**Product**
A 22 mm bellows vacuum cup for robot grippers, sold singly without a fitting.

**Who needs it and why**
- Our customers run picking and packing cells. They lift warm mouldings from injection machines, separate sheets and pick cartons.
- We sell gripper parts by catalogue and have them made under contract. The cup is a wearing part that customers reorder, so a low price matters a great deal.

**Targets**
- Payload 0.29 kg, lifted level at -60 kPa, with a safety factor of two.
- The cup draws the workpiece 7 mm toward the gripper when the vacuum comes on, and opens again by itself when vented.
- The lip follows faces tilted up to 15 degrees either way.
- Mass 3 g at most; grippers carry many cups.

**Must fit**
- Our barbed nipple: stem 4.7 mm; barb 5.5 mm across, 1.8 mm long, tapering to 4 mm at its tip. The barb's back edge is 5 mm below a flat hexagonal seat, 10 mm across.
- Free height 21 mm at most below that seat.
- Nipples stand 28 mm apart; neighbouring cups must not touch.
- Users change cups by hand, without tools.

**Environment**
- Workpieces from -30 to +140 °C, the upper figure in brief contact.
- Machine oil, food-industry grease and rubbing on cartons, in shift work.
- No silicone traces: some workpieces are painted later.
- A torn-off scrap must stand out against cartons and packaging. There is no direct food contact.

**Volume and maker**
- 50,000 cups a year.
- The maker is a rubber and plastics moulder with its own toolroom, several kinds of press, extrusion, bonding and finishing, and outside suppliers of compounds, metal parts and coatings.

# The design

**What the cup has to hold**

The payload weighs 0.29 × 9.81 = 2.84 N. The safety factor of two makes that 5.7 N. I count only the area inside the waist, because the lip may lie flat on the workpiece right up to it. At -60 kPa, or 0.06 N/mm², 5.7 N needs 95 mm², which is a circle of 11 mm. That fixes the waist's clear opening.

The other demands pull against each other. Seven millimetres of stroke wants long, soft folds, but there is 21 mm of height and 28 mm between nipples.

**How many folds**

A cup with only a lip would need a cone 7 mm high between the 11 mm opening and the 22 mm rim. That wall is 8.9 mm long, and laid flat it would spread the rim to 28.8 mm, past the 28 mm between nipples. One full fold above the lip, usually called 1.5 folds, gives three cones that flatten together.

A further fold adds two more cones. The present cup is 19.55 mm high over its seam, so 1.45 mm of height is spare. Two more 0.9 mm walls need 1.8 mm even when shut, and would bring more flexures to let the lip shift sideways. I keep 1.5 folds.

**Fitting 7 mm of stroke under the ceiling**

The nipple reaches 5 + 1.8 = 6.8 mm below its seat. The neck face is at 19.5 mm and the chamber's ceiling at 10.5 mm above the lip, so the nipple's tip ends 2.2 mm above the ceiling. After 7 mm of stroke, 10.5 - 7 = 3.5 mm remains between ceiling and workpiece. The folded waist has two layers of 0.9 mm, 1.8 mm in all once the 0.8 mm groove between them is pressed shut, and then fits.

The cones are shallow so that they flatten easily. The sealing cone slopes about 31 degrees, the lower cone 30 degrees and the outside of the shoulder 35 degrees. The lower cone is 0.9 mm thick throughout. The shoulder grows from 0.9 mm at the fold to 2 mm at the neck, so the bending stays out near the fold.

Both flexures are rounded on both faces, because a sharp corner would start a crack. The waist has 1.3 mm radius on the vacuum side and 0.4 mm outside; the fold has 1.5 mm outside and 0.6 mm inside.

**Keeping the air path open when shut**

If the waist landed on a plain roof all round, it could seal the outer chamber from the bore. A raised ring would do the same. Four separate bumps, 2 mm across and 0.6 mm high on a 15 mm circle, leave 47.1 - 8 = 39.1 mm of arc open. At 0.6 mm high that is 23 mm², against 12.6 mm² for the 4 mm bore.

The bumps cost stroke. Their lowest points are 9.0 mm above the lip plane, so the two wall layers, pressed together, meet them after about 9.0 - 1.8 = 7.2 mm. That is why the middle of the waist stands 3.6 mm above the lip plane: with the waist and all above it 1 mm lower, the landing would come after 6.2 mm, 0.8 mm short of the stroke.

I take that height in the sealing cone, because a steeper lower cone would spread the fold toward the next cup. The sealing cone is 4.8 mm long, and flat it spreads the lip by 4.8 × (1 - cos 31°) = 0.7 mm on each side, to about 23.7 mm over the seam. The shut fold is wider than that.

**Force for the stroke and the tilt**

The bellows works on roughly the mean of its waist and fold diameters, 17.25 mm. That area gives about 14 N at -60 kPa. Before the waist lands, the payload takes 2.8 N and the rubber, at an estimated 0.3 N/mm, about 2.2 N. The vacuum is strong enough up to there; the landing on the bumps limits the travel.

At 15 degrees the lip's edge moves 11 × sin 15° = 2.8 mm, well inside the 7.2 mm before landing. Tilt is therefore available when the cup is open and mostly gone when it is shut. The cones also act as the return spring, so the cup needs no separate one.

**Lip**

The workpiece first meets a flat land 0.8 mm wide. Behind it is a smooth cone without ribs, so no groove leads air under the lip. The rim is 0.6 mm thick, with a 0.4 mm rounding on its upper edge.

**Holding on to the nipple**

The 4 mm bore stretches 17.5 per cent over the 4.7 mm stem, which grips and seals. Behind a step 5 mm from the neck face, a 5.5 mm groove takes the barb. If the stem's grip carried nothing, 5.7 N on the 6.4 mm² shelf of the barb would press the rubber with 0.9 MPa.

A crimped collar would hold harder. In brass, 1 mm thick and 5 mm long round the neck, it weighs 1.5 g and takes the cup to about 3.6 g, over the limit. Aluminium would pass, but it is still a second part that needs a tool. The neck stays plain rubber, 10 mm across to match the seat. A 4.8 mm recess and a 0.3 mm lead-in guide the barb's 4 mm tip.

**Compound**

Silicone takes the heat but is ruled out by painting. Nitrile rubber bears oil but ages fast at 140 °C. EPDM swells in oil. Fluoro rubber bears heat and oil, but common grades stiffen before -30 °C and cost more. Thermoplastic polyurethane softens on hot mouldings.

I choose a millable, peroxide-cured polyurethane rubber at 60 Shore A. It resists wear, oil and grease, and is rated from -40 to +160 °C, the top figure for brief contact. A harder grade would cut the stroke, which has little to spare. Blue shows up against cartons and packaging.

**Moulding 50,000 a year**

At about 7 minutes a heat, one cavity would need 5,800 press hours a year. Sixteen cavities need 3,125 heats, or 365 hours. I choose transfer moulding: the mould is shut and the cores are located before the rubber flows, which helps keep the 0.9 mm walls even. Compression moulding would push rubber past the cores as the mould closes. An automatic injection press would suit, but 365 hours hardly occupies it.

The waist is a groove on the outside, so two mould halves close on a plane through the axis. They leave a seam standing 0.15 mm proud on the sides. On the neck face it is held to 0.05 mm, because that face meets the nipple's seat. The core alone forms the sealing cone, so no seam crosses it.

The core is 21.7 mm wide at the fold and must leave through the 11 mm waist. The warm rubber therefore stretches to almost twice its size there. The barb groove has a conical lower side so that the core slides out of it too.

**Fitting and service**

There is nothing to assemble and no cable. Air leaves through the bore, the nipple and the customer's hose. The user wets the bore, pushes the neck on until it meets the seat, and later pulls the worn cup off. The drawing sets out two identical cups, one on its lip and one on its neck, to show both ends.

**Check against the brief**

- Payload: the suction force is met by calculation, 5.7 N at -60 kPa, with nothing beyond the factor of two; the neck's hold on the nipple under that load is to be tested.
- Stroke of 7 mm: not shown yet. About 14 N of suction works against 2.8 + 2.2 = 5.0 N of payload and rubber, but the waist lands after 7.2 mm only if its 0.8 mm groove is pressed fully shut. With the groove open it lands after 9.0 - 2.6 = 6.4 mm. The force that shuts the groove is to be worked out before release; if the vacuum can't supply it, the bumps and all above them must rise by about 0.6 mm, within the 1.45 mm of spare height. The rubber's stiffness is an estimate, so the stroke is to be tested, loaded and unloaded.
- Opening by itself: to be tested.
- Tilt of 15 degrees: room is there when open; sealing is to be tested.
- Mass: met, about 1.77 cm³ × 1.2 g/cm³ = 2.1 g.
- Height: met, 19.55 mm.
- Spacing: the fold is 23.8 mm over its seam when free. Shut, I estimate 25.3 mm, which leaves 2.7 mm between cups, or 0.7 mm if both also shift 1 mm toward each other; to be tested.
- Nipple and change by hand: sizes match; push-on force, grip and the seal over the face seam are to be tested.
- Temperature, oil, grease and wear: within the compound's rating; to be tested on cups, above all at 140 °C.
- Silicone-free and visible: met by the compound and its colour, provided that the mould release is free of silicone too.
- Volume: met, 365 press hours.
- Price: not costed.

One weakness remains. The soft folds also let the lip shift sideways, by an estimated 1 mm, which costs placing accuracy.

design.py (build123d, millimetres) builds the pieces and their assembly, and ends with product, the parts list, where each made piece names the folder of its shop programs. Its other words: bodies: what moves as one, the first standing still; joints: a tree, each at 0 in the pose drawn; holds_by: the pair that keeps a setting, or hand, or load; springs: their two ends; order: each copy with the way it comes from, and how far; show: about six seconds of the product at work; stands: false if it is held, hung or bolted down; mounted: what a wall, door or bench holds; part_of: the larger machine; limbs: a latch, tab or flap that bends as part of its piece; yearly: how many are made in a year; spec: the ratings, loads, sizes and flows of such a product; tools: tool points with their payload.

FILE: design.py
"""Bellows vacuum cup, 22 mm, 1.5 folds, 60 Shore A, sold without its fitting."""

from math import acos, atan2, cos, degrees, hypot, radians, sin, tan

from build123d import *


HEIGHT = 19.5  # free height, lip to neck face

# Lip
LIP_D = 22
LIP_LAND = 0.8  # flat ring that meets the workpiece first
LIP_EDGE = 0.6  # thickness at the rim
LIP_EDGE_R = 0.4

# Bellows: two ring flexures between three cones
WALL = 0.9  # waist, lower cone and fold
WAIST_D = 11  # clear opening
WAIST_Z = 3.6
WAIST_R = 1.3  # on the vacuum side
FOLD_D = 23.5
FOLD_Z = 7.8
FOLD_R = 1.5  # on the outside
SHOULDER_ANGLE = 35
CEILING_D = 11
CEILING_Z = 10.5  # leaves room for the folded waist over the whole stroke

# Neck, stretched over the gripper's barbed nipple
NECK_D = 10
NECK_EDGE_R = 0.5
NECK_ROOT_R = 1.5
BORE_D = 4
BORE_LENGTH = 5  # neck face to the step that holds the barb
BORE_LEAD_IN = 0.3
RECESS_D = 4.8  # at both ends of the bore
FACE_RECESS_DEPTH = 0.7
CEILING_RECESS_DEPTH = 1.6
RECESS_EDGE_R = 0.4
LEDGE_RISE = 0.3  # the ceiling's recess runs into the bore by a cone
BARB_D = 5.5  # groove for the barb
BARB_LAND = 0.5
BARB_LENGTH = 1.8

# Bumps under the shoulder: the shut bellows lands on them, and air passes between them
BUMPS = 4
BUMP_CIRCLE_D = 15
BUMP_D = 2
BUMP_HEIGHT = 0.6
BUMP_START = 78  # degrees from the seam

# Seam: the bead where the mould's halves meet, in the XZ plane
SEAM_R = 0.15
SEAM_ON_FACE = 0.05  # lower on the neck face, which seats on the nipple

FIRST_TURN = 20
SECOND_TURN = 134
SECOND_X, SECOND_Y = 46.3, 4
SECOND_Z = HEIGHT + SEAM_ON_FACE

# Ratings
# At -60 kPa the folded waist lands on the bumps only after 7.2 mm, past the end of the stroke.
# The stroke leaves 3.5 mm under the ceiling for the waist's two layers, which take 1.8.
STROKE = 7  # of the lip toward the neck
TILT = 15
HOLDING_FORCE = 5.7  # newtons, on the waist's area at -60 kPa
PAYLOAD_KG = 0.29  # half of that, which leaves room for speeding up
CUP_GRAMS = 2.1

# Compound: it bears oils, greases and wear, and is rated -40 to +160 C, the upper figure for brief contact
COMPOUND = "polyurethane rubber (millable, peroxide-cured), 60 Shore A, blue, silicone-free"


def on_arc(centre, radius, angle):
    """The point of a circle at that angle from +r toward +z."""
    return centre[0] + radius * cos(radians(angle)), centre[1] + radius * sin(radians(angle))


def on_cone(point, slope, r):
    """The point at radius r of a cone through point that falls outward by slope degrees."""
    return r, point[1] + (point[0] - r) * tan(radians(slope))


def tangent_angle(centre, radius, point, side):
    """Where a line from point touches the circle; side 1 or -1 takes one of the two."""
    dr, dz = point[0] - centre[0], point[1] - centre[1]
    return degrees(atan2(dz, dr) + side * acos(radius / hypot(dr, dz)))


# Points of the half section, as (r, z)
LAND_START = (LIP_D / 2 - LIP_LAND, 0)
LIP_RIM = (LIP_D / 2, 0)
LIP_TOP = (LIP_D / 2, LIP_EDGE)
WAIST_CENTRE = (WAIST_D / 2 + WAIST_R, WAIST_Z)
FOLD_CENTRE = (FOLD_D / 2 - FOLD_R, FOLD_Z)
CEILING_EDGE = (CEILING_D / 2, CEILING_Z)
LEDGE_Z = CEILING_Z + CEILING_RECESS_DEPTH
BARB_STEP_Z = HEIGHT - BORE_LENGTH
BORE_MOUTH_Z = HEIGHT - FACE_RECESS_DEPTH

# Angles at which the cones run into the flexures
SEAL_TANGENT = tangent_angle(WAIST_CENTRE, WAIST_R, LAND_START, -1)
LIP_TANGENT = tangent_angle(WAIST_CENTRE, WAIST_R - WALL, LIP_TOP, -1)
LOWER_TANGENT = tangent_angle(WAIST_CENTRE, WAIST_R + FOLD_R - WALL, FOLD_CENTRE, 1)
ROOF_TANGENT = tangent_angle(FOLD_CENTRE, FOLD_R - WALL, CEILING_EDGE, -1)
SHOULDER_TANGENT = 90 - SHOULDER_ANGLE

# Where the bellows ends and the stiff neck begins
NECK_ROOT = on_cone(on_arc(FOLD_CENTRE, FOLD_R, SHOULDER_TANGENT), SHOULDER_ANGLE, NECK_D / 2)
NECK_ROOT_Z = NECK_ROOT[1]


def outer_line():
    """Half section of the outside, from the lip's rim to the middle of the neck face."""
    groove = [on_arc(WAIST_CENTRE, WAIST_R - WALL, a) for a in (LIP_TANGENT, 180, LOWER_TANGENT)]
    fold = [on_arc(FOLD_CENTRE, FOLD_R, a) for a in (LOWER_TANGENT - 180, 0, SHOULDER_TANGENT)]
    neck_side = (NECK_D / 2, (NECK_ROOT_Z + HEIGHT) / 2)
    with BuildLine() as line:
        FilletPolyline(LIP_RIM, LIP_TOP, groove[0], radius=LIP_EDGE_R)
        ThreePointArc(*groove)
        Line(groove[-1], fold[0])
        ThreePointArc(*fold)
        FilletPolyline(fold[-1], NECK_ROOT, neck_side, radius=NECK_ROOT_R)
        FilletPolyline(neck_side, (NECK_D / 2, HEIGHT), (0, HEIGHT), radius=NECK_EDGE_R)
    return line.wire()


def outer_body():
    """The cup as a solid, with its seam: what the two halves of the mould enclose."""
    line = outer_line()
    with BuildPart() as body:
        with BuildSketch(Plane.XZ):
            with BuildLine():
                add(line)
                Polyline((0, HEIGHT), (0, 0), LIP_RIM)
            make_face()
        revolve(axis=Axis.Z)
        # Seam, up both sides and across the neck face
        with BuildSketch():
            with Locations(LIP_RIM):
                Circle(SEAM_R)
        seam = sweep(path=Plane.XZ * line)
        mirror(seam, about=Plane.YZ)
        split(bisect_by=Plane.XY.offset(HEIGHT + SEAM_ON_FACE), keep=Keep.BOTTOM)
    return body.part


def chamber():
    """The air inside, from the lip plane up to the barb's step: the shape of the core."""
    waist = [on_arc(WAIST_CENTRE, WAIST_R, a) for a in (SEAL_TANGENT, 180, LOWER_TANGENT)]
    fold = [on_arc(FOLD_CENTRE, FOLD_R - WALL, a) for a in (LOWER_TANGENT - 180, 0, ROOF_TANGENT)]
    ledge = (RECESS_D / 2, LEDGE_Z)
    # Each bump is the cap of a ball that is sunk into the shoulder
    ball_r = (BUMP_D**2 / 4 + BUMP_HEIGHT**2) / (2 * BUMP_HEIGHT)
    bump_foot = on_cone(CEILING_EDGE, 90 - ROOF_TANGENT, BUMP_CIRCLE_D / 2)
    ball_x, ball_z = on_arc(bump_foot, ball_r - BUMP_HEIGHT, ROOF_TANGENT)
    with BuildPart() as air:
        with BuildSketch(Plane.XZ):
            with BuildLine():
                # Sealing face, waist, lower cone, fold and roof
                Polyline((0, BARB_STEP_Z), (0, 0), LAND_START, waist[0])
                ThreePointArc(*waist)
                Line(waist[-1], fold[0])
                ThreePointArc(*fold)
                Line(fold[-1], CEILING_EDGE)
                # Ceiling with its recess
                FilletPolyline(CEILING_EDGE, (RECESS_D / 2, CEILING_Z), ledge, radius=RECESS_EDGE_R)
                # Ledge and barb groove, whose cone lets the core strip out
                Polyline(
                    ledge,
                    (BORE_D / 2, LEDGE_Z + LEDGE_RISE),
                    (BORE_D / 2, BARB_STEP_Z - BARB_LENGTH),
                    (BARB_D / 2, BARB_STEP_Z - BARB_LAND),
                    (BARB_D / 2, BARB_STEP_Z),
                    (0, BARB_STEP_Z),
                )
            make_face()
        revolve(axis=Axis.Z)
        with Locations((0, 0, ball_z)), PolarLocations(ball_x, BUMPS, BUMP_START):
            Sphere(ball_r, mode=Mode.SUBTRACT)
    return air.part


def make_bellows_cup():
    """Origin in the middle of the lip plane, the neck along +z."""
    body, air = outer_body(), chamber()
    with BuildPart() as cup:
        add(body)
        add(air, mode=Mode.SUBTRACT)
        with Locations((0, 0, HEIGHT)):
            CounterBoreHole(BORE_D / 2, RECESS_D / 2, FACE_RECESS_DEPTH, BORE_LENGTH)
        # Lead-in for the nipple's barb
        with Locations((0, 0, BORE_MOUTH_Z)):
            CounterSinkHole(BORE_D / 2, BORE_D / 2 + BORE_LEAD_IN, BORE_MOUTH_Z - BARB_STEP_Z, counter_sink_angle=90)
    return cup.part


if __name__ == "__main__":
    cup = make_bellows_cup()
    assembly = Compound(children=[
        Location((0, 0, 0), (0, 0, FIRST_TURN)) * cup,  # Bellows cup-1
        Location((SECOND_X, SECOND_Y, SECOND_Z), (180, 0, -SECOND_TURN)) * cup,  # Bellows cup-2
    ])

product = {
    "name": "Bellows vacuum cup 22 mm, 1.5 folds",
    "yearly": 25000,  # the cups are sold singly, some 50,000 a year, and counted here in twos
    "pieces": {
        # Moulded in COMPOUND, the polyurethane rubber, which is listed by its family
        # Finely matt outside, with the core's turning marks inside; both are drawn smooth
        "Bellows cup": {"folder": "bellows_cup", "material": "rubber", "finish": "#0870d8 rubber"},
    },
    # No drives: the workpiece and the vacuum bend the wall, and the rubber springs back.
    "bodies": {"cups": ["Bellows cup-2"], "lip": ["Bellows cup-1"]},
    # The gripper holds the neck still, and the vacuum draws the lip with its workpiece straight up to it
    "joints": [
        {"name": "stroke", "type": "slide", "on": "cups", "moves": "lip", "at": [0, 0, 0], "axis": [0, 0, 1],
         "range": [0, STROKE], "holds_by": "load"},
    ],
    # The bellows is its own guide and return spring: lip, lower cone and shoulder flatten between the lip plane
    # and the neck's root, and the neck keeps its length. The three cones share the stroke by their heights
    "springs": [{"copy": "Bellows cup-1", "from": ["cups", [0, 0, NECK_ROOT_Z]], "to": ["lip", [0, 0, 0]]}],
    "limbs": [
        {"name": "tilt", "of": "Bellows cup-2", "box": [[-FOLD_D, -FOLD_D, -HEIGHT], [FOLD_D, FOLD_D, WAIST_Z]],
         "at": [0, 0, WAIST_Z], "axis": [1, 0, 0], "range": [-TILT, TILT]},
    ],
    "order": [
        {"put": ["Bellows cup-1"]},
        {"put": ["Bellows cup-2"], "from": [0, 0, 1], "travel": HEIGHT},
    ],
    "show": [
        {"move": {"tilt": TILT}, "seconds": 0.8},
        {"move": {"tilt": -TILT}, "seconds": 1.2},
        {"move": {"tilt": 0}, "seconds": 0.8},
        {"move": {"stroke": STROKE}, "seconds": 1.2},
        {"move": {"stroke": STROKE}, "seconds": 1},
        {"move": {"stroke": 0}, "seconds": 1},
    ],
    "part_of": "vacuum gripper",
    "stands": False,
    "mounted": ["Bellows cup-1", "Bellows cup-2"],
    "tools": [
        {"on": "Bellows cup-1", "at": [0, 0, 0], "payload_kg": PAYLOAD_KG},
        {"on": "Bellows cup-2", "at": [SECOND_X, SECOND_Y, SECOND_Z], "payload_kg": PAYLOAD_KG},
    ],
    "spec": {
        "grams": 2 * CUP_GRAMS,
        "loads": [
            {"on": "Bellows cup-1", "newtons": HOLDING_FORCE, "way": [0, 0, -1]},
            {"on": "Bellows cup-2", "newtons": HOLDING_FORCE, "way": [0, 0, 1]},
        ],
        "flows": [
            {"of": "air", "bar": -0.6, "bore": BORE_D, "in": [0, 0, LIP_EDGE], "out": [0, 0, BORE_MOUTH_Z]},
            {"of": "air", "bar": -0.6, "bore": BORE_D, "in": [SECOND_X, SECOND_Y, SECOND_Z - LIP_EDGE],
             "out": [SECOND_X, SECOND_Y, SECOND_Z - BORE_MOUTH_Z]},
        ],
    },
}
